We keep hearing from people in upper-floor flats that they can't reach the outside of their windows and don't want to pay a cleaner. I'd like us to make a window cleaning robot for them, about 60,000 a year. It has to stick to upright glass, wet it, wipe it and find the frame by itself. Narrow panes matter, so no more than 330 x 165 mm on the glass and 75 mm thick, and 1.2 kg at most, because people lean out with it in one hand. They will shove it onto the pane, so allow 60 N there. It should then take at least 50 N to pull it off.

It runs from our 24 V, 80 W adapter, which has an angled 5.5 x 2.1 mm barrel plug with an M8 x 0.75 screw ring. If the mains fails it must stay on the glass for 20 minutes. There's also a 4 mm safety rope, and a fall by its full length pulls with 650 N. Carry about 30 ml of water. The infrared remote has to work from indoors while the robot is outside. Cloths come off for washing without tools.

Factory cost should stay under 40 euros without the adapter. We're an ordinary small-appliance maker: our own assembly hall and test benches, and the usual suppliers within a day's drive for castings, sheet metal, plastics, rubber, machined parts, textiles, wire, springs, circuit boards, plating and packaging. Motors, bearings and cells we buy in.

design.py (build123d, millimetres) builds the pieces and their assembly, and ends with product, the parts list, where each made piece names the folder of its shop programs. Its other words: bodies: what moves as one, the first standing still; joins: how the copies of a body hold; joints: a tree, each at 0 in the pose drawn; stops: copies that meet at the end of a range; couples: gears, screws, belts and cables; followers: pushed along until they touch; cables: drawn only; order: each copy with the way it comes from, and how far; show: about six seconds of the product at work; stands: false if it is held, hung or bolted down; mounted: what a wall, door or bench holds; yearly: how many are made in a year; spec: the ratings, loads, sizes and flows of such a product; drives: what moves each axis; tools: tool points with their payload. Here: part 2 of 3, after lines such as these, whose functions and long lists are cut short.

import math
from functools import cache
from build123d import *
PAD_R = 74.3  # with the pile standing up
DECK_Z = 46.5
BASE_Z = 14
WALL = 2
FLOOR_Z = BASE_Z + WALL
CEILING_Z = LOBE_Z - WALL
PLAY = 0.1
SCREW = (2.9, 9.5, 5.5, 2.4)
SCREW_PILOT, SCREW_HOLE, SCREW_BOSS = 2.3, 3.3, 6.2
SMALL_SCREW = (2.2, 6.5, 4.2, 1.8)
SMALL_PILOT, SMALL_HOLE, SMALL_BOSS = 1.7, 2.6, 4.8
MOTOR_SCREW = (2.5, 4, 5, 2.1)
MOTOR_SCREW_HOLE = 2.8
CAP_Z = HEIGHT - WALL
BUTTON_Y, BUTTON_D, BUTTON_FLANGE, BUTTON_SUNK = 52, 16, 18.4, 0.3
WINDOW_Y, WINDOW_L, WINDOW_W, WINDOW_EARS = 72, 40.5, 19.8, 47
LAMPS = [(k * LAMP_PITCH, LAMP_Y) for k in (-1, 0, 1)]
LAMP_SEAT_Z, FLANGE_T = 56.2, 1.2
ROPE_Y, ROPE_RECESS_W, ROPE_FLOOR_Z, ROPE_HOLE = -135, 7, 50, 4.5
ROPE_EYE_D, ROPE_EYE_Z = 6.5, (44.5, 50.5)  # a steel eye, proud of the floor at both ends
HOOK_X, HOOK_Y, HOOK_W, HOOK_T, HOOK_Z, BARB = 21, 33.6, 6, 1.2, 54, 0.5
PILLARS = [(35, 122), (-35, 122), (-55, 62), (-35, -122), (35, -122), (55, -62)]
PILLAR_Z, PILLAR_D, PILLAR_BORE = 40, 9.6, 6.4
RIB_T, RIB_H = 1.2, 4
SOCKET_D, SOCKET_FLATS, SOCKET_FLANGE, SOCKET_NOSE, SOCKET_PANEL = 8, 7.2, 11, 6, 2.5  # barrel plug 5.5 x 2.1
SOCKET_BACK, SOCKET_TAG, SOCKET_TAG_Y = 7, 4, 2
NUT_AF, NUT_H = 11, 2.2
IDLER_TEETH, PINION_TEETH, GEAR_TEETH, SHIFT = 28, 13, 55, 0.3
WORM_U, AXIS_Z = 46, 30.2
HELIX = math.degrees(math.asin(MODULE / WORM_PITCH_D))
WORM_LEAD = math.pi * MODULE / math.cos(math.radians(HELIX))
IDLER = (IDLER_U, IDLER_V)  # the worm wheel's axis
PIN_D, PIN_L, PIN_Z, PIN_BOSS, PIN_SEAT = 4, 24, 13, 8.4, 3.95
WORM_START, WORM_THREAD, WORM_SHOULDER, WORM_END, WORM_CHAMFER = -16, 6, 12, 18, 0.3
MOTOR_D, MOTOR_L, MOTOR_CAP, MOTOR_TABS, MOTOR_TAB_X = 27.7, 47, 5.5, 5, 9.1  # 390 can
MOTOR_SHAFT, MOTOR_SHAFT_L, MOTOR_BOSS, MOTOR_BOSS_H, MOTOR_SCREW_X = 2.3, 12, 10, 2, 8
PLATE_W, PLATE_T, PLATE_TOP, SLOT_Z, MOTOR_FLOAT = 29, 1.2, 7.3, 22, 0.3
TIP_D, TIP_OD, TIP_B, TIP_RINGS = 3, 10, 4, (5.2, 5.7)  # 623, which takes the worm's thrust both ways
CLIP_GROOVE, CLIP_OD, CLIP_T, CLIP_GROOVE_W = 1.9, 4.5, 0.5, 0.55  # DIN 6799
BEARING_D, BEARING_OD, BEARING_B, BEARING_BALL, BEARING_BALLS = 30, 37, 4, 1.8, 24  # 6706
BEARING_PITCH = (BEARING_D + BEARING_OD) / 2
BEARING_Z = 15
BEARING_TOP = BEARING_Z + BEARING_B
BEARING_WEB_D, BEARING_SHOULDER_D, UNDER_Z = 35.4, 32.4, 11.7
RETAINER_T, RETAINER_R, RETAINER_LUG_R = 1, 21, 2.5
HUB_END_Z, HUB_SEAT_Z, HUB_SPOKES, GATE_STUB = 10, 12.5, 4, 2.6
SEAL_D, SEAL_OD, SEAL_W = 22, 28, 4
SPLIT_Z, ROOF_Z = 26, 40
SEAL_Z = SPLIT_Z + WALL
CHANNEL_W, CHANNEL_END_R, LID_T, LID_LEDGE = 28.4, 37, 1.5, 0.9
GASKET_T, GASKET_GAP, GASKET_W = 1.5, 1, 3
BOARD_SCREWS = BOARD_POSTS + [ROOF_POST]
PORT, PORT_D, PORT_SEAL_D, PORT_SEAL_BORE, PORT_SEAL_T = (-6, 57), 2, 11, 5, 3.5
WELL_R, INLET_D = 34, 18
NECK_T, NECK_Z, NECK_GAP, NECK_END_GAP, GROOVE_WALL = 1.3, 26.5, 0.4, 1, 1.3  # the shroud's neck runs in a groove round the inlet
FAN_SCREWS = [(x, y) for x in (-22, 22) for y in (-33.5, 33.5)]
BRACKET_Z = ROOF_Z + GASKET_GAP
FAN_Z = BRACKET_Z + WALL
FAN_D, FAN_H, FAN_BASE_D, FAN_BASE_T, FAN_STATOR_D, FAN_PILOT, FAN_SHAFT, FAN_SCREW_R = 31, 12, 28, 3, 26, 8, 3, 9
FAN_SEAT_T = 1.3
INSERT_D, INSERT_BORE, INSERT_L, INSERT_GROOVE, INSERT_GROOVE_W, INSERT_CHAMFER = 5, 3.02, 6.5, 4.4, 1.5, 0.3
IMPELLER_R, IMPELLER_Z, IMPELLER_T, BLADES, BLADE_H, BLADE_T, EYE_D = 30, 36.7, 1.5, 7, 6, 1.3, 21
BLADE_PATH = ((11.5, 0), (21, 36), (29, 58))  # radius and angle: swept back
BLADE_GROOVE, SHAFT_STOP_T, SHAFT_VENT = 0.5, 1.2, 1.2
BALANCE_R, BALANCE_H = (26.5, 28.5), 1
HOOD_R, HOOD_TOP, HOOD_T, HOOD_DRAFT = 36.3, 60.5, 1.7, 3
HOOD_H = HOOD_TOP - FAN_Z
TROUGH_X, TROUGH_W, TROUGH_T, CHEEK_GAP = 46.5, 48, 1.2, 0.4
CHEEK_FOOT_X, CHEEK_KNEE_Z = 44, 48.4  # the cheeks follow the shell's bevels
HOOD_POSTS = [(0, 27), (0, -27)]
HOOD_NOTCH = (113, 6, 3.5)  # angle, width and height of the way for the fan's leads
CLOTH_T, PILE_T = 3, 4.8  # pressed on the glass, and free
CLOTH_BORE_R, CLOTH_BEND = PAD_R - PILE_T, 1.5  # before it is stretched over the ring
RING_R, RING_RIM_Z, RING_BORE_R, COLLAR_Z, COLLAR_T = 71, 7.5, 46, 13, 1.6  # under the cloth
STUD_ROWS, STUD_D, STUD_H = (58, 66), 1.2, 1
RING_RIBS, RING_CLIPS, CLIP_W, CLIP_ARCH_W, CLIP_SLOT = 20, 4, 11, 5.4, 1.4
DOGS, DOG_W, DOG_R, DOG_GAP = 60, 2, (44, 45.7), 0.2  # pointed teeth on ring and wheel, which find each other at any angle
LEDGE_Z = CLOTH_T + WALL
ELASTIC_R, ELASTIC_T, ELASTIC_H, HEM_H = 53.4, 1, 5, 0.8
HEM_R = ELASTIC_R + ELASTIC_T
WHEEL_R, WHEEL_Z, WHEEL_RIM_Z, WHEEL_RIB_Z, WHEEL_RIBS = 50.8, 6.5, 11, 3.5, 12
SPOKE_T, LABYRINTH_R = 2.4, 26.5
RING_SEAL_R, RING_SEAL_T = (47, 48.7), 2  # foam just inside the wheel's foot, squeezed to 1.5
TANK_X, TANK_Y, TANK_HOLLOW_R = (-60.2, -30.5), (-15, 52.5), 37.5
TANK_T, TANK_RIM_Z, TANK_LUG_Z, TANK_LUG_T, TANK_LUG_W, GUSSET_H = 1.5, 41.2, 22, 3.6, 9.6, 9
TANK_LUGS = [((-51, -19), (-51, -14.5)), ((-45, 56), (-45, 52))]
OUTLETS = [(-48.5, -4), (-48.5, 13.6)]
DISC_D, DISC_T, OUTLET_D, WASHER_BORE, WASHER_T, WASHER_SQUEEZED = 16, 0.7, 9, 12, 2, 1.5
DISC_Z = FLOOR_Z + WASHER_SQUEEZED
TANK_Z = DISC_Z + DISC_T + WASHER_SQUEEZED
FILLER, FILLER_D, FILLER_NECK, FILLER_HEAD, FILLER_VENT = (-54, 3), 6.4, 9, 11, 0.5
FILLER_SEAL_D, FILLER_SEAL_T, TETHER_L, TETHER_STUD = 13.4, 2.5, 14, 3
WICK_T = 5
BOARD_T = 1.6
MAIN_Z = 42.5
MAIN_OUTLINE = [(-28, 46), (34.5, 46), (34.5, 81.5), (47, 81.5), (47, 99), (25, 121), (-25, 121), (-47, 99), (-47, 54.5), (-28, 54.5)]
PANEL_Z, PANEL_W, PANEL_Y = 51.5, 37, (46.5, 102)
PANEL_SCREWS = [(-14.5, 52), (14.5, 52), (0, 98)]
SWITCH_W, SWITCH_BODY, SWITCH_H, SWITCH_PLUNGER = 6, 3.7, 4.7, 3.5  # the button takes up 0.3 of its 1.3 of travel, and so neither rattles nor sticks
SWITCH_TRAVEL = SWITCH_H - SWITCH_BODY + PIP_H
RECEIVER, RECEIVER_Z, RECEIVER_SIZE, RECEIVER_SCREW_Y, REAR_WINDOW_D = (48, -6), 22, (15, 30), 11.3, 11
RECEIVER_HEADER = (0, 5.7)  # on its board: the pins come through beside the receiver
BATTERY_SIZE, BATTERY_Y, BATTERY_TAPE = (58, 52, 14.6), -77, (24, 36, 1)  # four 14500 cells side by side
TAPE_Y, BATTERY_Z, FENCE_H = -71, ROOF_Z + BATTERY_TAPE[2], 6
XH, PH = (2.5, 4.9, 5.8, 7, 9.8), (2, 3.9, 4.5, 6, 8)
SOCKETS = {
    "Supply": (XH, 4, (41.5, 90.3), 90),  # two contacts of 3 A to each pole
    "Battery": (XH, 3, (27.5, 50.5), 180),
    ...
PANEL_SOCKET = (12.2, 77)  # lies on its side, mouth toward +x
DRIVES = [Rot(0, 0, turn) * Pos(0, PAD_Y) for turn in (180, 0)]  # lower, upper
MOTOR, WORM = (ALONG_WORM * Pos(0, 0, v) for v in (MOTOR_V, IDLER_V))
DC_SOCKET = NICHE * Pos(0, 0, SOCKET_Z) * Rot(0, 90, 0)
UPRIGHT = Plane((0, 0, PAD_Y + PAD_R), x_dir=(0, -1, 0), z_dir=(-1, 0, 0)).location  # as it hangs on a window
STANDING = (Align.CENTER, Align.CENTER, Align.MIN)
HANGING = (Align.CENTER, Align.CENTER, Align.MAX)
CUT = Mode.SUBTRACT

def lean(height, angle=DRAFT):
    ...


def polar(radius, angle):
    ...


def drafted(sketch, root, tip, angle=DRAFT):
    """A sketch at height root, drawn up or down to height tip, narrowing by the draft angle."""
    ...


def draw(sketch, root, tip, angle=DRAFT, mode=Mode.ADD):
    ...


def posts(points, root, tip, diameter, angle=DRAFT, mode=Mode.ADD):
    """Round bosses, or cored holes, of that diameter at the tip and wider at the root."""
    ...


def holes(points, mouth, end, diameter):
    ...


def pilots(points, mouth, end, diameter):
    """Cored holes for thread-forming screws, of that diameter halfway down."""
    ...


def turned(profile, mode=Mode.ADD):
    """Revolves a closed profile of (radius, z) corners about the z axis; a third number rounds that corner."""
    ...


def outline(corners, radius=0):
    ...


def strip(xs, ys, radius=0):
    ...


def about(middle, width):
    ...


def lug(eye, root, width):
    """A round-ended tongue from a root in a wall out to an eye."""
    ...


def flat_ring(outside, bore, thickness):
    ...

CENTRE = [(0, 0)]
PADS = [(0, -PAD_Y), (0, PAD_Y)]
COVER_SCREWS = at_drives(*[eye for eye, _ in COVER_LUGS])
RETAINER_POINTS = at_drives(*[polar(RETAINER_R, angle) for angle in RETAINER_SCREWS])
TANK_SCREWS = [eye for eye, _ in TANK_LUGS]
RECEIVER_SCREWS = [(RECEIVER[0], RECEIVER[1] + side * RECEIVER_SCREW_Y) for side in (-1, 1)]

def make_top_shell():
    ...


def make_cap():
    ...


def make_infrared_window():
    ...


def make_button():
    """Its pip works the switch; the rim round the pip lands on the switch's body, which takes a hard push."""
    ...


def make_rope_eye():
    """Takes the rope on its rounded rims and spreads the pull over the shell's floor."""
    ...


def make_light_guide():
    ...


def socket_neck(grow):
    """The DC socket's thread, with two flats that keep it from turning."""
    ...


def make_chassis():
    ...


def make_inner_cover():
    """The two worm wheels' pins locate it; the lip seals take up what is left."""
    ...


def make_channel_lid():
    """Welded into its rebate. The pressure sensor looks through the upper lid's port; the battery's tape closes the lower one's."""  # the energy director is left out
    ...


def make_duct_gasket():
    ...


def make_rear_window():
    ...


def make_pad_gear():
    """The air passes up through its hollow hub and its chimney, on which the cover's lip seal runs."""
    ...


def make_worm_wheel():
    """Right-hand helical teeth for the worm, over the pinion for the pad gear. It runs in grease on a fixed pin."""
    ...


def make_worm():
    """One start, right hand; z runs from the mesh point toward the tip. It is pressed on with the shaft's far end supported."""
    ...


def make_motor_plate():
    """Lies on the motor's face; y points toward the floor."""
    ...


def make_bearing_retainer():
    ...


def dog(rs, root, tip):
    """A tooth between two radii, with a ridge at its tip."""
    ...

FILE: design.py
def make_cleaning_wheel():
    """Its foot is unbroken, and the vacuum draws it onto the ring's flange. Its sleeve clamps the hub bearing's inner ring."""
    bore, hub, plate = BEARING_D / 2 + PLAY, BEARING_WEB_D / 2 - 0.5, (WHEEL_Z, WHEEL_Z + WALL)
    with BuildPart() as wheel:
        turned([(bore, plate[0]), (WHEEL_R - WALL, plate[0]), (WHEEL_R - WALL, LEDGE_Z), (WHEEL_R - 0.4, LEDGE_Z), (WHEEL_R, LEDGE_Z + 0.8), (WHEEL_R, plate[0] + 1), (WHEEL_R - 0.05, WHEEL_RIM_Z),
                (WHEEL_R - 1.7, WHEEL_RIM_Z), (WHEEL_R - 1.8, plate[1]), (LABYRINTH_R, plate[1]), (LABYRINTH_R - 0.1, COLLAR_Z), (LABYRINTH_R - 1.4, COLLAR_Z), (LABYRINTH_R - 1.5, plate[1]),
                (hub + 0.1, plate[1]), (hub, BASE_Z), (BEARING_SHOULDER_D / 2, BEARING_Z), (bore + 0.35, BEARING_Z), (bore + 0.08, BEARING_Z - 0.3), (bore, plate[0] + 1)])
        with PolarLocations(0, WHEEL_RIBS):
            draw(strip((hub - 1, DOG_R[0] - 0.5), about(0, RIB_T + 0.1)), plate[0], WHEEL_RIB_Z)  # keep the cloth off the plate
            draw(strip((LABYRINTH_R - 0.7, WHEEL_R - 1), about(0, RIB_T)), plate[1], WHEEL_RIM_Z - 0.5, 0)
        with PolarLocations(0, HUB_SPOKES):
            for tip in (WHEEL_RIB_Z, HUB_SEAT_Z - 0.3):
                draw(strip((0, hub - 0.5), about(0, SPOKE_T)), plate[0] + 1, tip)
        turned([(0, WHEEL_RIB_Z), (4.95, WHEEL_RIB_Z), (5, plate[0] + 1), (4.94, HUB_SEAT_Z), (0, HUB_SEAT_Z)])
        with PolarLocations(0, DOGS):
            add(dog((DOG_R[0] - 0.6, DOG_R[1]), plate[0], WHEEL_RIB_Z))
        posts(CENTRE, WHEEL_RIB_Z, HUB_SEAT_Z - WALL, PILLAR_BORE, mode=CUT)
        holes(CENTRE, HUB_SEAT_Z - WALL, HUB_SEAT_Z, SCREW_HOLE)
    return wheel.part


def clip_arch():
    """The way under a clip's barb and out through the ring's rim, which a slide forms; the flange stays whole."""
    side = [(WHEEL_R - 1.5, LEDGE_Z), (WHEEL_R - 1.5, WHEEL_RIM_Z + 0.4), (WHEEL_R - BARB, WHEEL_RIM_Z + 0.4), (WHEEL_R, WHEEL_RIM_Z - 0.05), (WHEEL_R + 0.3, WHEEL_RIM_Z - 0.05), (2 * RING_R, WHEEL_RIM_Z + 2), (2 * RING_R, LEDGE_Z)]
    with BuildPart() as arch:
        extrude(Plane.XZ * outline(side), CLIP_ARCH_W, both=True)
        plan = [(r, CLIP_ARCH_W / 2 + lean(r - WHEEL_R + 2)) for r in (WHEEL_R - 2, 2 * RING_R + 1)]
        draw(outline(plan + [(r, -y) for r, y in plan[::-1]]), CLOTH_T, 2 * COLLAR_Z, 0, Mode.INTERSECT)
    return arch.part


def make_cleaning_ring():
    seat = WHEEL_R + 0.2
    clip = [(seat, LEDGE_Z), (seat + 1.6, LEDGE_Z), (seat + 1.3, COLLAR_Z), (seat + 0.1, COLLAR_Z)]
    barb = [(seat + 0.5, WHEEL_RIM_Z - 0.05), (seat + 0.5, COLLAR_Z), (seat + 0.1, COLLAR_Z), (WHEEL_R - BARB, WHEEL_RIM_Z + 0.8), (WHEEL_R - BARB, WHEEL_RIM_Z + 0.4), (WHEEL_R, WHEEL_RIM_Z - 0.05)]
    with BuildPart() as clips:
        extrude(Plane.XZ * outline(clip), CLIP_W, both=True)
        draw(strip(about(seat, 8), about(0, CLIP_W)), LEDGE_Z, COLLAR_Z, mode=Mode.INTERSECT)
        extrude(Plane.XZ * outline(barb), CLIP_ARCH_W / 2 - 0.2, both=True)
    with BuildPart() as ring:
        turned([(RING_BORE_R, CLOTH_T), (RING_R, CLOTH_T, 0.8), (RING_R, LEDGE_Z + 1), (RING_R - 0.05, RING_RIM_Z, 0.6), (RING_R - 1.6, RING_RIM_Z), (RING_R - 1.7, LEDGE_Z),
                (seat + COLLAR_T + 0.1, LEDGE_Z), (seat + COLLAR_T, COLLAR_Z), (seat + 0.6, COLLAR_Z), (seat + 0.1, COLLAR_Z - 0.5), (seat, LEDGE_Z), (RING_BORE_R, LEDGE_Z)])
        with PolarLocations(0, RING_RIBS, 180 / RING_RIBS):
            draw(strip((seat + 0.8, RING_R - 0.8), about(0, RIB_T)), LEDGE_Z, RING_RIM_Z)
        posts([polar(radius, 360 * k / RING_RIBS) for radius in STUD_ROWS for k in range(RING_RIBS)], CLOTH_T, CLOTH_T - STUD_H, STUD_D, 15)  # these drive the cloth
        with PolarLocations(0, DOGS, 180 / DOGS):
            add(dog((DOG_R[0], RING_BORE_R + 0.8), CLOTH_T, WHEEL_Z - DOG_GAP))
        with PolarLocations(0, RING_CLIPS):
            draw(strip(about(seat, 8), about(0, CLIP_W + 2 * CLIP_SLOT)), COLLAR_Z, LEDGE_Z, mode=CUT)
            add(clips.part)
            add(clip_arch(), mode=CUT)
    return ring.part


def make_ring_seal():
    """Soft closed-cell foam on the wheel: it keeps the joint with the ring shut while the clips take up their play."""
    return flat_ring(2 * RING_SEAL_R[1], 2 * RING_SEAL_R[0], RING_SEAL_T)


def make_cloth():
    """Lies over the ring's face and round its rim; the elastic that is sewn into its hem draws it in to the collar. The fan draws its air through the knit."""
    face, top = CLOTH_T - PILE_T, RING_RIM_Z + PILE_T
    with BuildPart() as cloth:  # the pile's single threads are left out
        turned([(0, face), (PAD_R, face, PILE_T + CLOTH_BEND), (PAD_R, top, PILE_T + CLOTH_BEND), (HEM_R + PILE_T, top), (HEM_R + PILE_T, top + HEM_H), (HEM_R, top + HEM_H),
                (HEM_R, RING_RIM_Z), (CLOTH_BORE_R, RING_RIM_Z, CLOTH_BEND), (CLOTH_BORE_R, CLOTH_T, CLOTH_BEND), (0, CLOTH_T)])
    return cloth.part


# Fan

def blade_plan(thickness):
    with BuildSketch() as plan:
        SlotArc(Edge.make_three_point_arc(*[polar(r, -angle) for r, angle in BLADE_PATH]), thickness)
    return plan.sketch


def make_impeller_hub():
    """Knurled, and moulded into the impeller; its groove holds it along the axis. Retaining compound bonds it to the shaft."""
    with BuildPart() as hub:
        Cylinder(INSERT_D / 2, INSERT_L, align=HANGING)
        turned([(r, z) for r, zs in ((INSERT_GROOVE / 2, about(-INSERT_L / 2, INSERT_GROOVE_W)), (INSERT_D, about(-INSERT_L / 2, -INSERT_GROOVE_W))) for z in zs], CUT)
        holes(CENTRE, 0, -INSERT_L, INSERT_BORE)
        posts(CENTRE, 0, -INSERT_CHAMFER, INSERT_BORE, 45, CUT)
    return hub.part


def make_impeller():
    """Back plate, boss and blades; the blades hang from z = 0. The shaft stops on the floor under the hub.
    The fan is balanced to G6.3 as a unit, by milling the ring on the back plate through the bracket's windows."""
    stop = IMPELLER_T - INSERT_L
    nose, top, (inner, outer) = stop - SHAFT_STOP_T, IMPELLER_T + BALANCE_H, BALANCE_R
    with BuildPart() as impeller:
        turned([(0, nose), (INSERT_D - 0.5, nose, 0.8), (INSERT_D, 0, 1.5), (IMPELLER_R, 0), (IMPELLER_R, IMPELLER_T), (outer, IMPELLER_T), (outer - 0.1, top), (inner + 0.1, top), (inner, IMPELLER_T),
                (INSERT_D + 0.3, IMPELLER_T), (INSERT_D + 0.1, top), (INSERT_D / 2 + 0.4, top), (INSERT_D / 2 + 0.3, IMPELLER_T), (0, IMPELLER_T)])
        with PolarLocations(0, BLADES):
            draw(blade_plan(BLADE_T), 0, -BLADE_H - BLADE_GROOVE)
        holes(CENTRE, IMPELLER_T, stop, INSERT_GROOVE)
        holes(CENTRE, stop, nose, SHAFT_VENT)
        add(Pos(0, 0, IMPELLER_T) * make_impeller_hub(), mode=CUT)
    return impeller.part


def make_impeller_shroud():
    eye, neck = EYE_D / 2, NECK_Z - (IMPELLER_Z - BLADE_H)
    with BuildPart() as shroud:
        turned([(eye, 0), (IMPELLER_R, 0), (IMPELLER_R, -IMPELLER_T), (eye + NECK_T, -IMPELLER_T, 0.5), (eye + NECK_T - 0.05, neck), (eye + 0.08, neck)])
        with PolarLocations(0, BLADES):
            draw(blade_plan(BLADE_T), 0, -BLADE_GROOVE, 0, CUT)  # the blades are welded into these; their energy directors are left out
    return shroud.part


def make_fan_bracket():
    """Its underside lies on z = 0."""
    screws, post_top = [polar(FAN_SCREW_R, 120 * k) for k in range(3)], HOOD_TOP - HOOD_T - BRACKET_Z
    with BuildPart() as bracket:
        with BuildSketch():
            Circle(WELL_R + GASKET_W)
            for x, y in FAN_SCREWS:
                add(lug((x, y), (0.8 * x, 0.8 * y), SCREW_BOSS + 1))
            with BuildSketch(mode=CUT):  # six windows for the air
                Circle(WELL_R - 2.5)
                Circle(FAN_D / 2 + 2, mode=CUT)
                with PolarLocations(0, 3, 90):
                    Rectangle(2 * WELL_R, SMALL_BOSS + 1.2, mode=CUT)
                fillet(vertices(), 1.5)
        extrude(amount=WALL)
        turned([(WELL_R - 1.6, 0), (WELL_R - 1.6, -2.5), (WELL_R - 0.5, -2.5), (WELL_R - 0.15, -2), (WELL_R - 0.15, 0)])  # spigot
        posts(FAN_SCREWS, 0, -GASKET_GAP, SCREW_BOSS - 1, 0)
        posts(HOOD_POSTS, WALL, post_top, SMALL_BOSS)
        holes(FAN_SCREWS, WALL, -GASKET_GAP, SCREW_HOLE)
        pilots(HOOD_POSTS, post_top, post_top - SMALL_SCREW[1], SMALL_PILOT)
        posts(HOOD_POSTS, 0, post_top - SMALL_SCREW[1] - 1.5, 2.2, mode=CUT)
        holes(CENTRE, 0, WALL, FAN_PILOT + PLAY)
        holes(screws, 0, WALL, MOTOR_SCREW_HOLE)
        holes(screws, 0, WALL - FAN_SEAT_T, MOTOR_SCREW[2] + 0.6)
    return bracket.part


@cache
def hood_room():
    """Stands on z = 0, and runs out through the notch for the leads."""
    angle, width, height = HOOD_NOTCH
    with BuildPart() as room:
        posts(CENTRE, 0, HOOD_H - HOOD_T, 2 * (HOOD_R - HOOD_T - lean(HOOD_H - HOOD_T, HOOD_DRAFT)), HOOD_DRAFT)
        draw(Rot(0, 0, angle) * strip((0, HOOD_R + 2), about(0, width)), 0, height, HOOD_DRAFT)
    return room.part


def make_exhaust_hood():
    """A trough runs across it from one side's slots to the other's. Its floors and cheeks close on the shell and the cap, and keep the damp air from boards and battery."""
    top = CAP_Z - CHEEK_GAP - FAN_Z
    cheek = [(TROUGH_X, 0), (TROUGH_X, TROUGH_T), (CHEEK_FOOT_X, TROUGH_T), (HOOD_R, CHEEK_KNEE_Z - FAN_Z), (HOOD_R - 0.2, top)]
    with BuildPart() as hood:
        extrude(Plane.XZ * outline(cheek + [(-x, z) for x, z in cheek[::-1]]), TROUGH_W, both=True)
        draw(strip(about(0, 4 * TROUGH_X), about(0, TROUGH_W)), 0, top, mode=Mode.INTERSECT)
        posts(CENTRE, 0, HOOD_H, 2 * (HOOD_R - lean(HOOD_H, HOOD_DRAFT)), HOOD_DRAFT)
        add(hood_room(), mode=CUT)
        draw(strip(about(0, 4 * TROUGH_X), about(0, TROUGH_W - 2 * HOOD_T)), top, TROUGH_T, mode=CUT)
        holes(HOOD_POSTS, HOOD_H - HOOD_T, HOOD_H, SMALL_HOLE)
    return hood.part


def make_fan_gasket():
    return flat_ring(2 * (WELL_R + GASKET_W), 2 * WELL_R, GASKET_T)


# Spray

@cache
def tank_plan(inset):
    with BuildSketch() as plan:
        add(strip((TANK_X[0] + inset, TANK_X[1] - inset), (TANK_Y[0] + inset, TANK_Y[1] - inset)))
        Circle(TANK_HOLLOW_R + inset, mode=CUT)
        fillet(plan.vertices(), 3.5 - inset)
    return plan.sketch


def make_water_tank():
    """Parted at the top of its lugs, so the walls lean both ways from there."""
    parting, reach = TANK_LUG_Z + TANK_LUG_T, SCREW_BOSS / 2 + 0.5
    with BuildPart() as tank:
        draw(tank_plan(0), parting, TANK_RIM_Z)
        draw(tank_plan(0), parting, TANK_Z)
        for (x, y), (_, root) in TANK_LUGS:
            tip = y + math.copysign(reach, y - root)
            draw(strip(about(x, TANK_LUG_W), sorted((root, tip))), parting, TANK_LUG_Z)
            for side in about(x, TANK_LUG_W - TANK_T - 0.2):  # gussets
                gusset = Plane.YZ.offset(side) * outline([(root, parting), (tip + (root - y) / 4, parting), (root, parting + GUSSET_H)])
                add(extrude(gusset, TANK_T, both=True, mode=Mode.PRIVATE) & drafted(strip(about(side, TANK_T), about(y, 4 * reach)), parting, TANK_RIM_Z)[0])
        draw(tank_plan(TANK_T), TANK_RIM_Z, TANK_Z + TANK_T, mode=CUT)
        holes(TANK_SCREWS, TANK_LUG_Z, parting, SCREW_HOLE)
        holes(OUTLETS, TANK_Z, TANK_Z + TANK_T, OUTLET_D)
    return tank.part


def make_tank_lid():
    """Its welding face lies on z = 0."""  # the energy director is left out
    with BuildPart() as lid:
        extrude(tank_plan(0.2), TANK_T)
        draw(tank_plan(TANK_T + PLAY), 0, -1.5, 0)  # the tongue that locates it
        draw(tank_plan(TANK_T + PLAY + 1.1), 0, -1.5, 0, CUT)
        posts([FILLER], 0, TANK_T, FILLER_SEAL_D, 0)
        posts([FILLER], TANK_T, DECK_Z - TANK_RIM_Z, FILLER_NECK)
        holes([FILLER], 0, DECK_Z - TANK_RIM_Z, FILLER_D)
        posts([FILLER], DECK_Z - TANK_RIM_Z, DECK_Z - TANK_RIM_Z - 1.2, FILLER_D, 30, CUT)
    return lid.part


def make_filler_seal():
    """Closed-cell foam between lid and deck: what is spilt stays outside."""
    return flat_ring(FILLER_SEAL_D, FILLER_NECK + PLAY, FILLER_SEAL_T)


def make_filler_plug():
    stem, stud = FILLER_D / 2, TETHER_STUD / 2
    with BuildPart() as plug:
        turned([(0, 1.5), (FILLER_HEAD / 2, 1.5, 0.8), (FILLER_HEAD / 2, 0), (stem + 0.2, 0), (stem + 0.2, -4), (stem - 0.3, -5), (stem - 1.4, -5), (stem - 1.5, -0.5), (0, -0.5)])
        draw(lug((0, -FILLER_HEAD / 2 - 2), (0, 1 - FILLER_HEAD / 2), 4), 0, 1.2, 0)  # tab to pull it by
        draw(lug((0, TETHER_L), (0, FILLER_HEAD / 2 - 1), TETHER_STUD + 2), 0, 1.2, 0)  # tether, with a stud that stays in the deck
        with Locations((0, TETHER_L)):
            add(revolve(Plane.XZ * outline([(0, 0), (stud, 0), (stud, -WALL), (stud + 0.5, -WALL), (stud + 0.5, -WALL - 0.4), (stud - 0.3, -WALL - 1.4), (0, -WALL - 1.4)]), Axis.Z, mode=Mode.PRIVATE))
        holes(CENTRE, 1.5, -0.5, FILLER_VENT)  # lets air in as the water is drawn
    return plug.part


def wick_plan():
    """Seen along x: a foot on each disc, a bar that reaches the water at the tank's lower end, and a head under the lid."""
    floor, low, high = TANK_Z + TANK_T, TANK_Y[0] + TANK_T + 0.6, OUTLETS[1][1] + 3
    feet = [corner for _, y in OUTLETS for corner in ((y - 3, floor), (y - 3, DISC_Z + DISC_T), (y + 3, DISC_Z + DISC_T), (y + 3, floor))]
    return outline([(low, floor), *feet[:-1], (high, TANK_RIM_Z), (high - 6, TANK_RIM_Z), (high - 6, floor + 5), (low, floor + 5)], 0.5)


def make_wick():
    with BuildPart() as wick:
        extrude(wick_plan(), WICK_T)
    return wick.part


def make_atomiser_gasket():
    """30 Shore A: a quarter of squeeze takes 45 N."""
    return flat_ring(DISC_D, WASHER_BORE, WASHER_T)


# Boards and their pads

def bare_board(plan, screws):
    with BuildPart() as board:
        extrude(plan, BOARD_T)
        holes(screws, 0, BOARD_T, SMALL_HOLE)
    return board.part


def main_board_plan():
    return outline(MAIN_OUTLINE, 1.5)


def button_board_plan():
    return strip(about(0, PANEL_W), PANEL_Y, 1.5)


def receiver_board_plan():
    return strip(about(0, RECEIVER_SIZE[0]), about(0, RECEIVER_SIZE[1]), 1.5)


def make_main_board():
    return bare_board(main_board_plan(), BOARD_SCREWS)


def make_button_board():
    return bare_board(button_board_plan(), PANEL_SCREWS)


def make_receiver_board():
    return bare_board(receiver_board_plan(), [(0, -RECEIVER_SCREW_Y), (0, RECEIVER_SCREW_Y)])


def make_sensor_seal():
    """Closes the pressure sensor under the main board over the port in the channel's lid."""
    return flat_ring(PORT_SEAL_D, PORT_SEAL_BORE, PORT_SEAL_T)


def make_battery_tape():
    with BuildPart() as tape:
        with BuildSketch():
            RectangleRounded(*BATTERY_TAPE[:2], 3)
        extrude(amount=BATTERY_TAPE[2])
    return tape.part


# Bought parts

def make_drive_motor():
    with BuildPart() as motor:
        Cylinder(MOTOR_D / 2, MOTOR_L - MOTOR_CAP, align=HANGING)
        fillet(motor.edges().sort_by(Axis.Z)[-1], 0.9)
        Cylinder(MOTOR_D / 2 - 0.5, MOTOR_L, align=HANGING)
        Cylinder(MOTOR_BOSS / 2, MOTOR_BOSS_H, align=STANDING)
        holes(CENTRE, MOTOR_BOSS_H, -3, MOTOR_SHAFT + 0.04)
        holes([(-MOTOR_SCREW_X, 0), (MOTOR_SCREW_X, 0)], 0, -3.5, MOTOR_SCREW[0])
        with Locations((0, 0, -MOTOR_L)):
            Cylinder(MOTOR_BOSS / 2, MOTOR_TABS / 2, align=HANGING)
            with GridLocations(2 * MOTOR_TAB_X, 0, 2, 1):
                Box(0.4, 2.8, MOTOR_TABS, align=HANGING)
    return motor.part


def make_drive_motor_shaft():
    with BuildPart() as shaft:
        posts(CENTRE, -2.9, MOTOR_SHAFT_L, MOTOR_SHAFT, 0)
        chamfer(shaft.edges().sort_by(Axis.Z)[-1], 0.2)
    return shaft.part


def make_fan_motor_stator():
    with BuildPart() as stator:
        posts(CENTRE, FAN_BASE_T + 2, FAN_H - 3, FAN_STATOR_D, 0)
        posts(CENTRE, FAN_BASE_T + 1, FAN_H - 2.5, FAN_STATOR_D - 3, 0)  # coils
        with PolarLocations(FAN_STATOR_D / 2, 6):
            Box(FAN_STATOR_D / 2, 1, 2 * FAN_H, mode=CUT)
        Cylinder(FAN_BASE_D / 2, FAN_BASE_T, align=STANDING)
        posts(CENTRE, -1.5, FAN_H - 2.5, FAN_PILOT, 0)  # tube with the two ball bearings
        holes(CENTRE, -1.5, FAN_H, FAN_SHAFT + 0.06)
        holes([polar(FAN_SCREW_R, 120 * k) for k in range(3)], 0, FAN_BASE_T, MOTOR_SCREW[0])
    return stator.part


def make_fan_motor_rotor():
    with BuildPart() as rotor:
        turned([(0, FAN_H), (FAN_D / 2, FAN_H, 1), (FAN_D / 2, FAN_BASE_T + 1), (FAN_STATOR_D / 2 + 0.3, FAN_BASE_T + 1), (FAN_STATOR_D / 2 + 0.3, FAN_H - 1.5), (3, FAN_H - 1.5), (3, FAN_H - 2.4), (0, FAN_H - 2.4)])
        holes([polar(FAN_SCREW_R, 60 * k) for k in range(6)], FAN_H, FAN_H - 1.5, 5)
        posts(CENTRE, FAN_H - 1, IMPELLER_Z + IMPELLER_T - INSERT_L - FAN_Z, FAN_SHAFT, 0)
        chamfer(rotor.edges().sort_by(Axis.Z)[0], 0.3)
    return rotor.part


def bearing_ring(bore, outside):
    """A ring of the hub bearing."""  # its two rubber seals are left out
    with BuildPart() as ring:
        with BuildSketch(Plane.XZ):
            with Locations(((bore + outside) / 4, BEARING_B / 2)):
                Rectangle((outside - bore) / 2, BEARING_B)
            chamfer(vertices(), 0.2)
            with Locations((BEARING_PITCH / 2, BEARING_B / 2)):
                Circle(BEARING_BALL * 0.52, mode=CUT)
        revolve(axis=Axis.Z)
    return ring.part


def make_hub_bearing_outer_ring():
    return bearing_ring(BEARING_PITCH + 0.6 * BEARING_BALL, BEARING_OD)


def make_hub_bearing_inner_ring():
    return bearing_ring(BEARING_D, BEARING_PITCH - 0.6 * BEARING_BALL)


def make_hub_bearing_balls():
    with BuildPart() as balls:
        turned([(r, z) for z, rs in ((BEARING_B / 2 - 0.4, about(BEARING_PITCH / 2, 0.6)), (BEARING_B / 2 + 1.2, about(BEARING_PITCH / 2, -0.6))) for r in rs])  # cage
        with Locations((0, 0, BEARING_B / 2)):
            with PolarLocations(BEARING_PITCH / 2, BEARING_BALLS):
                Sphere(BEARING_BALL / 2)
    return balls.part


def make_hub_seal():
    lip, seat = SEAL_D / 2, SEAL_OD / 2
    with BuildPart() as seal:
        turned([(lip + 0.8, 0), (seat, 0), (seat, SEAL_W - 0.4), (seat - 0.3, SEAL_W), (seat - 1.1, SEAL_W), (seat - 1.1, 1.1), (lip + 1.4, 1.1), (lip + 0.7, SEAL_W - 0.7), (lip, SEAL_W - 1.2)])
    return seal.part


def make_worm_bearing_inner_ring():
    return flat_ring(TIP_RINGS[0], TIP_D, TIP_B)


def make_worm_bearing_outer_ring():
    with BuildPart() as ring:
        add(flat_ring(TIP_OD, TIP_RINGS[1], TIP_B))
        chamfer(ring.edges().filter_by(GeomType.CIRCLE).group_by(SortBy.RADIUS)[-1], 0.3)
    return ring.part


def make_worm_clip():
    with BuildPart() as clip:
        add(flat_ring(CLIP_OD, CLIP_GROOVE, CLIP_T))
        draw(strip((0, CLIP_OD), about(0, CLIP_GROOVE - 0.3)), 0, CLIP_T, 0, CUT)
    return clip.part


def make_hem_elastic():
    return flat_ring(2 * HEM_R, 2 * ELASTIC_R, ELASTIC_H)


def make_worm_wheel_pin():
    with BuildPart() as pin:
        Cylinder(PIN_D / 2, PIN_L, align=STANDING)
        chamfer(pin.edges().filter_by(GeomType.CIRCLE), 0.4)
    return pin.part


def make_atomiser():
    with BuildPart() as disc:
        Cylinder(DISC_D / 2, DISC_T, align=STANDING)
        holes(CENTRE, 0, DISC_T - 0.2, OUTLET_D - 2)  # the ceramic is a ring round the steel mesh
    return disc.part


def make_battery():
    width, length, height = BATTERY_SIZE
    with BuildPart() as battery:
        Box(width, length, height, align=STANDING)
        fillet(battery.edges().filter_by(Axis.Y), height / 2 - 0.3)
        fillet(battery.faces().filter_by(Axis.Y).edges(), 1)
    return battery.part


def make_dc_socket():
    """Goes in from inside with its lead on; the nut and the plug's ring screw onto its nose."""
    with BuildPart() as socket:
        add(socket_neck(0))
        posts(CENTRE, -SOCKET_PANEL, -SOCKET_PANEL - 1.5, SOCKET_FLANGE, 0)
        posts(CENTRE, -SOCKET_PANEL, -SOCKET_BACK, SOCKET_D + 1.5, 0)
        holes(CENTRE, SOCKET_NOSE, SOCKET_NOSE - 9, 5.7)
        posts(CENTRE, SOCKET_NOSE - 9, SOCKET_NOSE - 1, 2, 0)
        with Locations((0, 0, -SOCKET_BACK)):
            with GridLocations(0, 2 * SOCKET_TAG_Y, 1, 2):
                Box(2.2, 0.4, SOCKET_TAG, align=HANGING)
    return socket.part


def make_socket_nut():
    with BuildPart() as nut:
        with BuildSketch():
            RegularPolygon(NUT_AF / 2, 6, major_radius=False, rotation=30)
            Circle(SOCKET_D / 2, mode=CUT)
        extrude(amount=NUT_H)
    return nut.part


def make_switch_body():
    with BuildPart() as body:
        Box(SWITCH_W, SWITCH_W, SWITCH_BODY, align=STANDING)
        holes(CENTRE, SWITCH_BODY, SWITCH_BODY - 0.8 - SWITCH_TRAVEL, SWITCH_PLUNGER + 0.2)
        with GridLocations(7.2, 4.5, 2, 2):
            Box(1.8, 0.7, 0.3, align=STANDING)
    return body.part


def make_switch_plunger():
    with BuildPart() as plunger:
        posts(CENTRE, SWITCH_BODY - 0.8, SWITCH_H, SWITCH_PLUNGER, 0)
    return plunger.part


def housing_length(series, pins):
    return (pins - 1) * series[0] + series[1]


def make_socket(series, pins):
    """A JST header; the slot in its shroud keys the plug."""
    length, (_, _, depth, height, _) = housing_length(series, pins), series
    with BuildPart() as socket:
        Box(length, depth, height, align=STANDING)
        with Locations((0, 0, 1.8)):
            Box(length - 1.2, depth - 1.2, height, align=STANDING, mode=CUT)
            Box(1.6, depth, height, align=(Align.CENTER, Align.MAX, Align.MIN), mode=CUT)
    return socket.part


def make_plug(series, pins):
    length, (_, _, depth, _, mated) = housing_length(series, pins), series
    with BuildPart() as plug:
        with Locations((0, 0, 1.8)):
            Box(length - 1.3, depth - 1.3, mated - 1.8, align=STANDING)
            Box(1.4, depth / 2, mated - 1.8, align=(Align.CENTER, Align.MAX, Align.MIN))
        with Locations((0, 0, mated)):
            Box(length - 0.2, depth - 1.3, 1, align=HANGING)
    return plug.part


def pan_head_screw(size, point):
    diameter, length, head, height = size
    with BuildPart() as screw:
        turned([(0, height), (head / 2, height, 0.55 * height), (head / 2, 0), (diameter / 2, 0), (diameter / 2, point - length), (max(diameter / 2 - point / 2, 0.2), -length), (0, -length)])
        with Locations((0, 0, height)):
            for turn in (0, 90):
                Box(0.5 * head, 0.12 * head, 0.5 * height, rotation=(0, 0, turn), align=HANGING, mode=CUT)
    return screw.part


def make_screw():
    return pan_head_screw(SCREW, 0.8 * SCREW[0])


def make_small_screw():
    return pan_head_screw(SMALL_SCREW, 0.8 * SMALL_SCREW[0])


def make_motor_screw():
    return pan_head_screw(MOTOR_SCREW, 0.3)


# Where things sit, in body coordinates

def on(z, points, turn=(0, 0, 0)):
    return [UPRIGHT * Pos(x, y, z) * Rot(*turn) for x, y in points]


def at_both_drives(place=Location()):
    return [UPRIGHT * drive * place for drive in DRIVES]


def socket_place(name):
    _, _, middle, angle = SOCKETS[name]
    return Pos(*middle, MAIN_Z + BOARD_T) * Rot(0, 0, angle)


OVER = (180, 0, 0)
SWITCH = Pos(0, BUTTON_Y, PANEL_Z + BOARD_T)
PANEL_PLUG = Pos(*PANEL_SOCKET, PANEL_Z + BOARD_T + PH[2] / 2) * Rot(0, 90, 0) * Rot(0, 0, -90)
RECEIVER_PLUG = Pos(*RECEIVER, RECEIVER_Z + BOARD_T) * Pos(*RECEIVER_HEADER)

if __name__ == "__main__":
    screw, small_screw, motor_screw = make_screw(), make_small_screw(), make_motor_screw()
    light_guide, worm_wheel, worm, motor_plate, retainer = make_light_guide(), make_worm_wheel(), make_worm(), make_motor_plate(), make_bearing_retainer()
    wheel, ring, cloth, atomiser, atomiser_gasket = make_cleaning_wheel(), make_cleaning_ring(), make_cloth(), make_atomiser(), make_atomiser_gasket()
    ring_seal = make_ring_seal()
    motor, shaft, outer_ring, inner_ring, balls = make_drive_motor(), make_drive_motor_shaft(), make_hub_bearing_outer_ring(), make_hub_bearing_inner_ring(), make_hub_bearing_balls()
    seal, pad_gear, pin, clip, channel_lid, elastic = make_hub_seal(), make_pad_gear(), make_worm_wheel_pin(), make_worm_clip(), make_channel_lid(), make_hem_elastic()
    tip_inner_ring, tip_outer_ring = make_worm_bearing_inner_ring(), make_worm_bearing_outer_ring()
    sockets = {name: make_socket(*SOCKETS[name][:2]) for name in SOCKETS}
    plugs = {name: make_plug(*SOCKETS[name][:2]) for name in SOCKETS}
    assembly = Compound(children=[
        UPRIGHT * make_chassis(),  # Chassis-1
        UPRIGHT * make_top_shell(),  # Top shell-1
        UPRIGHT * Pos(0, 0, CAP_Z) * make_cap(),  # Cap-1
        UPRIGHT * Pos(0, WINDOW_Y, CEILING_Z) * make_infrared_window(),  # Infrared window-1
        UPRIGHT * Pos(0, BUTTON_Y, CEILING_Z) * make_button(),  # Button-1
        UPRIGHT * Pos(0, ROPE_Y, ROPE_EYE_Z[0]) * make_rope_eye(),  # Rope eye-1
        *[place * light_guide for place in on(LAMP_SEAT_Z, LAMPS)],  # Light guide

        *[place * screw for place in on(PILLAR_Z - WALL, PILLARS, OVER)],  # Shell screw
        UPRIGHT * make_inner_cover(),  # Inner cover-1
        *[place * channel_lid for place in at_both_drives(Pos(0, 0, ROOF_Z - LID_T))],  # Channel lid
        UPRIGHT * Pos(0, 0, SPLIT_Z - GASKET_T) * make_duct_gasket(),  # Duct gasket-1
        *[place * screw for place in on(SPLIT_Z + WALL, COVER_SCREWS)],  # Cover screw
        *[place * outer_ring for place in at_both_drives(Pos(0, 0, BEARING_Z))],  # Hub bearing outer ring
        *[place * balls for place in at_both_drives(Pos(0, 0, BEARING_Z))],  # Hub bearing balls
        *[place * inner_ring for place in at_both_drives(Pos(0, 0, BEARING_Z))],  # Hub bearing inner ring
        *[place * retainer for place in at_both_drives(Pos(0, 0, BEARING_TOP))],  # Bearing retainer
        *[place * small_screw for place in on(BEARING_TOP + RETAINER_T, RETAINER_POINTS)],  # Retainer screw
        *[place * seal for place in at_both_drives(Pos(0, 0, SEAL_Z))],  # Hub seal
        *[place * pad_gear for place in at_both_drives()],  # Pad gear
        *[place * worm_wheel for place in at_both_drives(Pos(*IDLER))],  # Worm wheel
        *[place * pin for place in at_both_drives(Pos(*IDLER, PIN_Z))],  # Worm wheel pin
        *[place * motor for place in at_both_drives(MOTOR)],  # Drive motor
        *[place * shaft for place in at_both_drives(MOTOR)],  # Drive motor shaft
        *[place * motor_plate for place in at_both_drives(MOTOR)],  # Motor plate
        *[place * Pos(x, 0, PLATE_T) * motor_screw for place in at_both_drives(MOTOR) for x in (-MOTOR_SCREW_X, MOTOR_SCREW_X)],  # Motor screw
        *[place * worm for place in at_both_drives(WORM)],  # Worm
        *[place * tip_inner_ring for place in at_both_drives(WORM * Pos(0, 0, WORM_SHOULDER))],  # Worm bearing inner ring
        *[place * tip_outer_ring for place in at_both_drives(WORM * Pos(0, 0, WORM_SHOULDER))],  # Worm bearing outer ring
        *[place * clip for place in at_both_drives(WORM * Pos(0, 0, WORM_SHOULDER + TIP_B))],  # Worm clip
        *[place * wheel for place in at_both_drives()],  # Cleaning wheel
        *[place * ring_seal for place in at_both_drives(Pos(0, 0, WHEEL_Z - RING_SEAL_T))],  # Ring seal
        *[place * screw for place in on(HUB_SEAT_Z - WALL, PADS, OVER)],  # Wheel screw
        *[place * ring for place in at_both_drives()],  # Cleaning ring
        *[place * cloth for place in at_both_drives()],  # Cloth
        *[place * elastic for place in at_both_drives(Pos(0, 0, RING_RIM_Z))],  # Hem elastic
        UPRIGHT * Pos(0, 0, BRACKET_Z - GASKET_T) * make_fan_gasket(),  # Fan gasket-1
        UPRIGHT * Pos(0, 0, BRACKET_Z) * make_fan_bracket(),  # Fan bracket-1
        *[place * screw for place in on(FAN_Z, FAN_SCREWS)],  # Bracket screw
        UPRIGHT * Pos(0, 0, FAN_Z) * make_fan_motor_stator(),  # Fan motor stator-1
        UPRIGHT * Pos(0, 0, FAN_Z) * make_fan_motor_rotor(),  # Fan motor rotor-1
        *[place * motor_screw for place in on(FAN_Z - FAN_SEAT_T, [polar(FAN_SCREW_R, 120 * k) for k in range(3)], OVER)],  # Fan motor screw
        UPRIGHT * Pos(0, 0, IMPELLER_Z) * make_impeller(),  # Impeller-1
        UPRIGHT * Pos(0, 0, IMPELLER_Z + IMPELLER_T) * make_impeller_hub(),  # Impeller hub-1
        UPRIGHT * Pos(0, 0, IMPELLER_Z - BLADE_H) * make_impeller_shroud(),  # Impeller shroud-1
        UPRIGHT * Pos(0, 0, FAN_Z) * make_exhaust_hood(),  # Exhaust hood-1
        *[place * small_screw for place in on(HOOD_TOP, HOOD_POSTS)],  # Hood screw
        UPRIGHT * make_water_tank(),  # Water tank-1
        UPRIGHT * Pos(0, 0, TANK_RIM_Z) * make_tank_lid(),  # Tank lid-1
        UPRIGHT * Pos(*FILLER, TANK_RIM_Z + TANK_T) * make_filler_seal(),  # Filler seal-1
        UPRIGHT * Pos(*FILLER, DECK_Z) * make_filler_plug(),  # Filler plug-1
        UPRIGHT * Plane.YZ.offset(OUTLETS[0][0] - WICK_T / 2).location * make_wick(),  # Wick-1
        *[place * atomiser for place in on(DISC_Z, OUTLETS)],  # Atomiser
        *[place * atomiser_gasket for z in (DISC_Z - WASHER_T, DISC_Z + DISC_T) for place in on(z, OUTLETS)],  # Atomiser gasket
        *[place * screw for place in on(TANK_LUG_Z + TANK_LUG_T, TANK_SCREWS)],  # Tank screw
        UPRIGHT * Pos(0, 0, MAIN_Z) * make_main_board(),  # Main board-1
        UPRIGHT * Pos(*PORT, MAIN_Z - PORT_SEAL_T) * make_sensor_seal(),  # Sensor seal-1
        *[place * small_screw for place in on(MAIN_Z + BOARD_T, BOARD_SCREWS)],  # Main board screw
        UPRIGHT * Pos(0, 0, PANEL_Z) * make_button_board(),  # Button board-1
        *[place * small_screw for place in on(PANEL_Z, PANEL_SCREWS, OVER)],  # Button board screw
        UPRIGHT * SWITCH * make_switch_body(),  # Switch body-1
        UPRIGHT * SWITCH * make_switch_plunger(),  # Switch plunger-1
        UPRIGHT * Pos(*RECEIVER, RECEIVER_Z) * make_receiver_board(),  # Receiver board-1
        *[place * small_screw for place in on(RECEIVER_Z + BOARD_T, RECEIVER_SCREWS)],  # Receiver board screw
        UPRIGHT * Pos(*RECEIVER, FLOOR_Z) * make_rear_window(),  # Rear window-1
        UPRIGHT * Pos(0, BATTERY_Y, BATTERY_Z) * make_battery(),  # Battery-1
        UPRIGHT * Pos(0, TAPE_Y, ROOF_Z) * make_battery_tape(),  # Battery tape-1
        UPRIGHT * DC_SOCKET * make_dc_socket(),  # DC socket-1
        UPRIGHT * DC_SOCKET * make_socket_nut(),  # DC socket nut-1
        UPRIGHT * socket_place("Supply") * sockets["Supply"],  # Supply header-1
        UPRIGHT * socket_place("Supply") * plugs["Supply"],  # Supply plug-1
        UPRIGHT * socket_place("Battery") * sockets["Battery"],  # Battery header-1
        UPRIGHT * socket_place("Battery") * plugs["Battery"],  # Battery plug-1
        UPRIGHT * socket_place("Fan") * sockets["Fan"],  # Fan header-1
        UPRIGHT * socket_place("Fan") * plugs["Fan"],  # Fan plug-1
        UPRIGHT * socket_place("Spray") * sockets["Spray"],  # Spray header-1
        UPRIGHT * socket_place("Spray") * plugs["Spray"],  # Spray plug-1
        *[UPRIGHT * socket_place(name) * sockets["Lower motor"] for name in ("Lower motor", "Upper motor")],  # Drive header
        *[UPRIGHT * socket_place(name) * plugs["Lower motor"] for name in ("Lower motor", "Upper motor")],  # Drive plug
        *[UPRIGHT * place * sockets["Receiver"] for place in (socket_place("Receiver"), RECEIVER_PLUG)],  # Receiver header
        *[UPRIGHT * place * plugs["Receiver"] for place in (socket_place("Receiver"), RECEIVER_PLUG)],  # Receiver plug
        UPRIGHT * socket_place("Panel") * sockets["Panel"],  # Panel header-1
        UPRIGHT * PANEL_PLUG * make_socket(PH, 8),  # Panel side header-1
        *[UPRIGHT * place * plugs["Panel"] for place in (socket_place("Panel"), PANEL_PLUG)],  # Panel plug
    ])


# Leads

ALONG_X, ALONG_Y, ALONG_Z = Vector(1, 0, 0), Vector(0, 1, 0), Vector(0, 0, 1)
SHOULDER_X, SHOULDER_Z = 57, 42.7  # over the upper motor's outer shoulder
RISER_X = 51.5  # beside the main board


def spot(point, place=Location()):
    """A point of the body, or of a place on it, in the product's frame."""
    return [round(v, 2) for v in (UPRIGHT * place * Pos(*point)).position]


def way(direction, place=Location()):
    return [round(v, 4) for v in (UPRIGHT * place * Pos(*direction)).position - (UPRIGHT * place).position]


def wire(corners, d, colour):
    """A wire from corner to corner, bent at a radius of a little over three diameters."""
    corners = [Vector(corner) for corner in corners]
    runs = [(b - a).normalized() for a, b in zip(corners, corners[1:])]
    points = [(corners[0], runs[0])]
    for corner, before, after in zip(corners[1:], runs, runs[1:]):
        setback = max(3.3 * d * math.tan(math.radians(before.get_angle(after)) / 2), 1)
        points += [(corner - before * setback, before), (corner + after * setback, after)]
    points.append((corners[-1], runs[-1]))
    return {"d": d, "finish": f"{colour} plastic", "through": [["body", spot(tuple(point)), way(tuple(run))] for point, run in points]}


def plug_pins(place, series, pins, rise):
    """Each wire's first two corners as it leaves a plug."""
    return [[(place * Pos((k - (pins - 1) / 2) * series[0], 0, series[4] + z)).position for z in (0, rise)] for k in range(pins)]


def harness(name, d, colours, bundle, ends):
    """Wires from a plug on the main board, side by side along the bundle's (point, across) pairs, each to its own end."""
    series, pins = SOCKETS[name][:2]
    starts = plug_pins(socket_place(name), series, pins, 3.3 * d + 0.2)
    return [wire(starts[k] + [Vector(point) + across * (k - (pins - 1) / 2) * (d + 0.1) for point, across in bundle] + ends[k], d, colours[k]) for k in range(pins)]


def motor_tabs(drive, rise):
    """The last two corners to each of a drive motor's terminals, the outer one first."""
    return [[(drive * MOTOR * Pos(x, 0, 1.5 - MOTOR_L - MOTOR_TABS)).position + ALONG_Z * z for z in (rise, math.copysign(1.2, rise))] for x in (MOTOR_TAB_X, -MOTOR_TAB_X)]


def leads():
    outer_tab, inner_tab = motor_tabs(DRIVES[1], 10.5)
    socket_tags = [(DC_SOCKET * Pos(0, y, 1.5 - SOCKET_BACK - SOCKET_TAG)).position for y in (SOCKET_TAG_Y + 0.8, SOCKET_TAG_Y - 0.8, 0.8 - SOCKET_TAG_Y, -0.8 - SOCKET_TAG_Y)]
    return [
        *harness("Supply", 1.2, ("red", "red", "black", "black"),
                 [((RISER_X, 90, 57.2), ALONG_Y * 1.6), ((55, 86, 46.5), ALONG_Y + ALONG_X * 0.6), ((SHOULDER_X, 66, 46), ALONG_X), ((SHOULDER_X, 45, SHOULDER_Z), ALONG_X), ((SHOULDER_X, 20, SHOULDER_Z), ALONG_X),
                  ((58.5, 8, 33), ALONG_X * 0.7 - ALONG_Z), ((59, -4, 24), -ALONG_Z),
                  ((59, -35, 24), -ALONG_Z), ((45.2, -58, 24), -ALONG_Z), ((45.2, -91, 24), -ALONG_Z), ((26, -110, 27), -ALONG_Z), ((5, -119, 37), -ALONG_Z)],
                 [[tag + ALONG_Z * z for z in (13.5 - 1.3 * k, 0.8)] for k, tag in enumerate(socket_tags[::-1])]),
        *harness("Battery", 1.1, ("red", "white", "black"),
                 [((28.5, 42, 57), -ALONG_X * 2), ((30, 38, 39), -ALONG_X), ((31.5, 24, 38.5), -ALONG_X * 0.5 - ALONG_Z), ((41, 6, 38.5), -ALONG_Z), ((41, -20, 38.5), -ALONG_Z), ((31, -40, 48), -ALONG_Z)],
                 [[(19, BATTERY_Y + BATTERY_SIZE[1] / 2 + y, BATTERY_Z + 8.8 - 1.5 * k) for y in (8, 0)] for k in range(3)]),
        *harness("Receiver", 0.9, ("red", "yellow", "black"),
                 [((42, 108, 55.3), (ALONG_Y - ALONG_X) * 1.2), ((48, 107.5, 44.5), (ALONG_Y - ALONG_X - ALONG_Z) * 0.9), ((58.5, 99, 39.5), -ALONG_Z), ((63.5, 82, 38.5), -ALONG_Z), ((63, 62, 38.5), -ALONG_Z), ((60.3, 40, 38.5), -ALONG_Z),
                  ((60.3, 24, 38.5), -ALONG_Z), ((50, 12, 36.5), ALONG_X)],
                 [pin[::-1] for pin in plug_pins(RECEIVER_PLUG, PH, 3, 4)]),
        *harness("Upper motor", 1.1, ("red", "black"),
                 [((35.5, 64, 55.9), ALONG_X + ALONG_Y), ((38, 56, 46), ALONG_X), ((37, 36, 43), ALONG_X)],
                 [inner_tab, [(37.7, 27, 41.5)] + outer_tab]),
        *harness("Lower motor", 1.1, ("red", "black"),
                 [((-51, 72, 55.9), ALONG_Y * 1.6 - ALONG_X * 0.6), ((-49.5, 60, 48.5), -ALONG_X * 1.6), ((-41, 42, 48.5), -ALONG_X * 1.5), ((-27, 28.5, 48.5), -ALONG_X * 1.3), ((-27, 28.5, 21.5), -ALONG_X), ((-24.5, 15, 21.5), -ALONG_X),
                  ((-27, -15, 21.5), -ALONG_X)],
                 [motor_tabs(DRIVES[0], -8.7)[1], [(-37, -23, 21.5)] + motor_tabs(DRIVES[0], -8.7)[0]]),
        *harness("Fan", 1.1, ("red", "yellow", "blue"),
                 [((-28.5, 51, 57.7), ALONG_X * 2), ((*polar(46, HOOD_NOTCH[0]), FAN_Z + 1.7), ALONG_X)],
                 [[(Rot(0, 0, HOOD_NOTCH[0]) * Pos(FAN_BASE_D / 2 - 0.1, 1.2 * (1 - k), FAN_Z + 1.7)).position] for k in range(3)]),
        *harness("Spray", 0.8, ("red", "black", "red", "black"),
                 [((-40.5, 53, 54.9), ALONG_X * 2), ((-37, 47, 45.5), ALONG_Z * 1.4), ((-29, 35.5, 45), ALONG_Z - ALONG_Y * 1.3), ((-29, 35.5, DISC_Z + 0.4), ALONG_X * 0.8 - ALONG_Y), ((-30, 25, DISC_Z + 0.4), ALONG_X)],
                 [[(-31.3 + 0.9 * k, y + side, DISC_Z + 0.4), (x + DISC_D / 2 - 0.1, y + side, DISC_Z + 0.4)] for k, ((x, y), side) in enumerate((outlet, side) for outlet in OUTLETS[::-1] for side in (0.8, -0.8))]),
        *harness("Panel", 0.8, ["red"] + ["white"] * 7,  # the loop lets the shell be laid aside
                 [((-27, 88, 55.3), ALONG_Y * 2.2 - ALONG_X), ((-27, 108, 55.3), ALONG_Y - ALONG_X), ((17, 108, 55.3), ALONG_Y + ALONG_X * 0.4), ((27, 98, 55.3), ALONG_X + ALONG_Y * 0.4)],
                 [[(23.85 + 0.9 * k, pin[0].Y, pin[0].Z), pin[0]] for k, pin in enumerate(sorted(plug_pins(PANEL_PLUG, PH, 8, 0), key=lambda pin: -pin[0].Y))]),
    ]


# The product

OUT, IN = way((0, 0, 1)), way((0, 0, -1))
BLACK, WHITE = "black plastic", "white plastic"
MOTOR_NAME = "small brushed DC motor 390, 24 V, 9000 rpm"
FAN_NAME = "brushless outrunner fan motor 2604, 24 V 30 W, 2000 KV, four poles, sensorless, two ball bearings"
BEARING_NAME = "thin section bearing 30 x 37 x 4, radial, sealed, 1.1 kN"
SWITCH_NAME = "long-travel tactile switch 6 x 6 x 5, surface mount, 1.3 mm, 3.5 N"
SOCKET_NAME = "DC barrel socket, panel 5.5 x 2.1, M8, threaded nose, 24 V 5 A"
HEADERS = {"Supply": "XH 4", "Battery": "XH 3", "Fan": "XH 3", "Spray": "PH 4", "Drive": "PH 2", "Receiver": "PH 3", "Panel": "PH 8"}
MAIN_HEADERS = [f"{name} header-1" for name in HEADERS] + ["Drive header-2"]
MAIN_PLUGS = [header.replace("header", "plug") for header in MAIN_HEADERS]
SIDES = {"lower": 1, "upper": 2}


def made(name, material, finish):
    return {name: {"folder": name.lower().replace(" ", "_"), "material": material, "finish": finish}}


def bought(name, material, finish, grams, threads=()):
    return {"bought": name, "material": material, "finish": finish, "grams": grams, **({"threads": list(threads)} if threads else {})}


def thread(male, d, pitch, point, start, end):
    return {"male": male, "d": d, "pitch": pitch, "from": [*point, start], "to": [*point, end]}


def copies(name, count):
    return [f"{name}-{k + 1}" for k in range(count)]


def put(names, direction=None, travel=60, **words):
    return {"put": [names] if isinstance(names, str) else names, **({"from": direction, "travel": travel} if direction else {}), **words}


def group(name, *steps):
    return {"group": name, "steps": list(steps)}


def drive_steps(side, k):
    front = way((0, 1, 0), DRIVES[k - 1])
    return [
        put([f"Hub bearing {part}-{k}" for part in ("outer ring", "balls", "inner ring")], OUT),
        put(f"Bearing retainer-{k}", OUT), put(copies("Retainer screw", 6)[3 * k - 3:3 * k], OUT),
        put(f"Pad gear-{k}", OUT), put(f"Worm wheel pin-{k}", OUT),
        group(f"{side} motor", put([f"Drive motor-{k}", f"Drive motor shaft-{k}"]), put(f"Motor plate-{k}", front), put(copies("Motor screw", 4)[2 * k - 2:2 * k], front),
              put(f"Worm-{k}", front), put([f"Worm bearing {part} ring-{k}" for part in ("inner", "outer")], front), put(f"Worm clip-{k}", way((-1, 0, 0), DRIVES[k - 1]), 10)),
        put(f"@{side} motor", OUT),
        put(f"Worm wheel-{k}", path=[way((0, 0, 3)), way((0, 0, 40))], lead=round(IDLER_TEETH * WORM_LEAD / math.tan(math.radians(HELIX))), at=spot((*IDLER, AXIS_Z), DRIVES[k - 1])),  # it turns as it enters the worm
    ]


def pad_steps(side, k):
    return [group(f"{side} wheel", put(f"Cleaning wheel-{k}"), put(f"Ring seal-{k}", IN)), put(f"@{side} wheel", IN), put(f"Wheel screw-{k}", IN),
            group(f"{side} mop", put(f"Cleaning ring-{k}"), put(f"Cloth-{k}", IN), put(f"Hem elastic-{k}", OUT)), put(f"@{side} mop", IN)]


def put_in(steps):
    return [copy for step in steps for copy in (put_in(step["steps"]) if "group" in step else step["put"]) if not copy.startswith("@")]


# The lower pad comes first: it grips the glass, and the robot swings about it
LINKS = {
    **{f"{side} pad": [f"{name}-{k}" for name in ("Pad gear", "Hub bearing inner ring", "Cleaning wheel", "Ring seal", "Wheel screw", "Cleaning ring", "Cloth", "Hem elastic")] for side, k in SIDES.items()},
    **{f"{side} worm wheel": [f"Worm wheel-{k}"] for side, k in SIDES.items()},
    **{f"{side} worm": [f"Drive motor shaft-{k}", f"Worm-{k}", f"Worm bearing inner ring-{k}", f"Worm clip-{k}"] for side, k in SIDES.items()},
    "fan": ["Fan motor rotor-1", "Impeller hub-1", "Impeller-1", "Impeller shroud-1"],
    "button": ["Button-1"],
    "switch": ["Switch plunger-1"],
}
ORDER = [
    put("Chassis-1"),
    put("DC socket-1", path=[way((0, 0, -SOCKET_NOSE - SOCKET_PANEL - 0.7), DC_SOCKET), way((0, 0, 30))]), put("DC socket nut-1", way((0, 0, 1), DC_SOCKET), 25), put("Rear window-1", OUT),
    *[step for side, k in SIDES.items() for step in drive_steps(side, k)],
    group("inner cover", put("Inner cover-1"), put(copies("Hub seal", 2), OUT), put(copies("Channel lid", 2), OUT), put("Duct gasket-1", IN)), put("@inner cover", OUT), put(copies("Cover screw", 8), OUT),
    group("impeller", put("Impeller hub-1"), put("Impeller-1", OUT), put("Impeller shroud-1", IN)),  # the impeller is moulded round its hub, not put on
    group("fan", put("Fan bracket-1"), put(["Fan motor stator-1", "Fan motor rotor-1"], OUT), put(copies("Fan motor screw", 3), IN), put("Fan gasket-1", IN), put("@impeller", IN)),
    put("@fan", OUT), put(copies("Bracket screw", 4), OUT),
    put(copies("Atomiser gasket", 2), OUT), put(copies("Atomiser", 2), OUT), put(copies("Atomiser gasket", 4)[2:], OUT),
    group("tank", put("Water tank-1"), put("Wick-1", OUT), put("Tank lid-1", OUT), put("Filler seal-1", OUT)), put("@tank", OUT), put(copies("Tank screw", 2), OUT),
    group("rear receiver", put("Receiver board-1"), put("Receiver header-2", OUT)), put("@rear receiver", OUT), put(copies("Receiver board screw", 2), OUT), put("Receiver plug-2", OUT),
    put("Exhaust hood-1", OUT), put(copies("Hood screw", 2), OUT),
    group("main board", put("Main board-1"), put(MAIN_HEADERS, OUT), put("Sensor seal-1", IN)), put("@main board", OUT), put(copies("Main board screw", 4), OUT),
    put("Battery tape-1", OUT), put("Battery-1", OUT), put(MAIN_PLUGS, OUT),
    group("button board", put("Button board-1"), put(["Switch body-1", "Switch plunger-1"], OUT), put("Panel side header-1", OUT), put("Panel plug-2", way((1, 0, 0)))),
    group("shell", put("Top shell-1"), put("Rope eye-1", OUT), put("Infrared window-1", IN), put(copies("Light guide", 3), IN), put("Button-1", IN), put("@button board", IN), put(copies("Button board screw", 3), IN), put("Cap-1", OUT)),
    put("@shell", OUT), put(copies("Shell screw", 6), IN), put("Filler plug-1", OUT),
    *[step for side, k in SIDES.items() for step in pad_steps(side, k)],
]

product = {
    "name": "Two-pad window cleaning robot",
    "yearly": 60000,
    "pieces": {
        **made("Top shell", "ABS", WHITE), **made("Cap", "ABS", WHITE), **made("Infrared window", "PC", BLACK), **made("Button", "ABS", BLACK),
        **made("Rope eye", "stainless steel 304", "steel"), **made("Light guide", "acrylic", "clear"), **made("Chassis", "ABS", BLACK), **made("Inner cover", "ABS", BLACK), **made("Channel lid", "ABS", BLACK), **made("Rear window", "PC", BLACK),
        **made("Duct gasket", "foam", "dark grey foam"), **made("Fan gasket", "foam", "dark grey foam"), **made("Sensor seal", "foam", "dark grey foam"), **made("Battery tape", "foam", "dark grey foam"),
        **made("Filler seal", "foam", "dark grey foam"), **made("Ring seal", "foam", "dark grey foam"), **made("Impeller hub", "brass C360", "brass"),
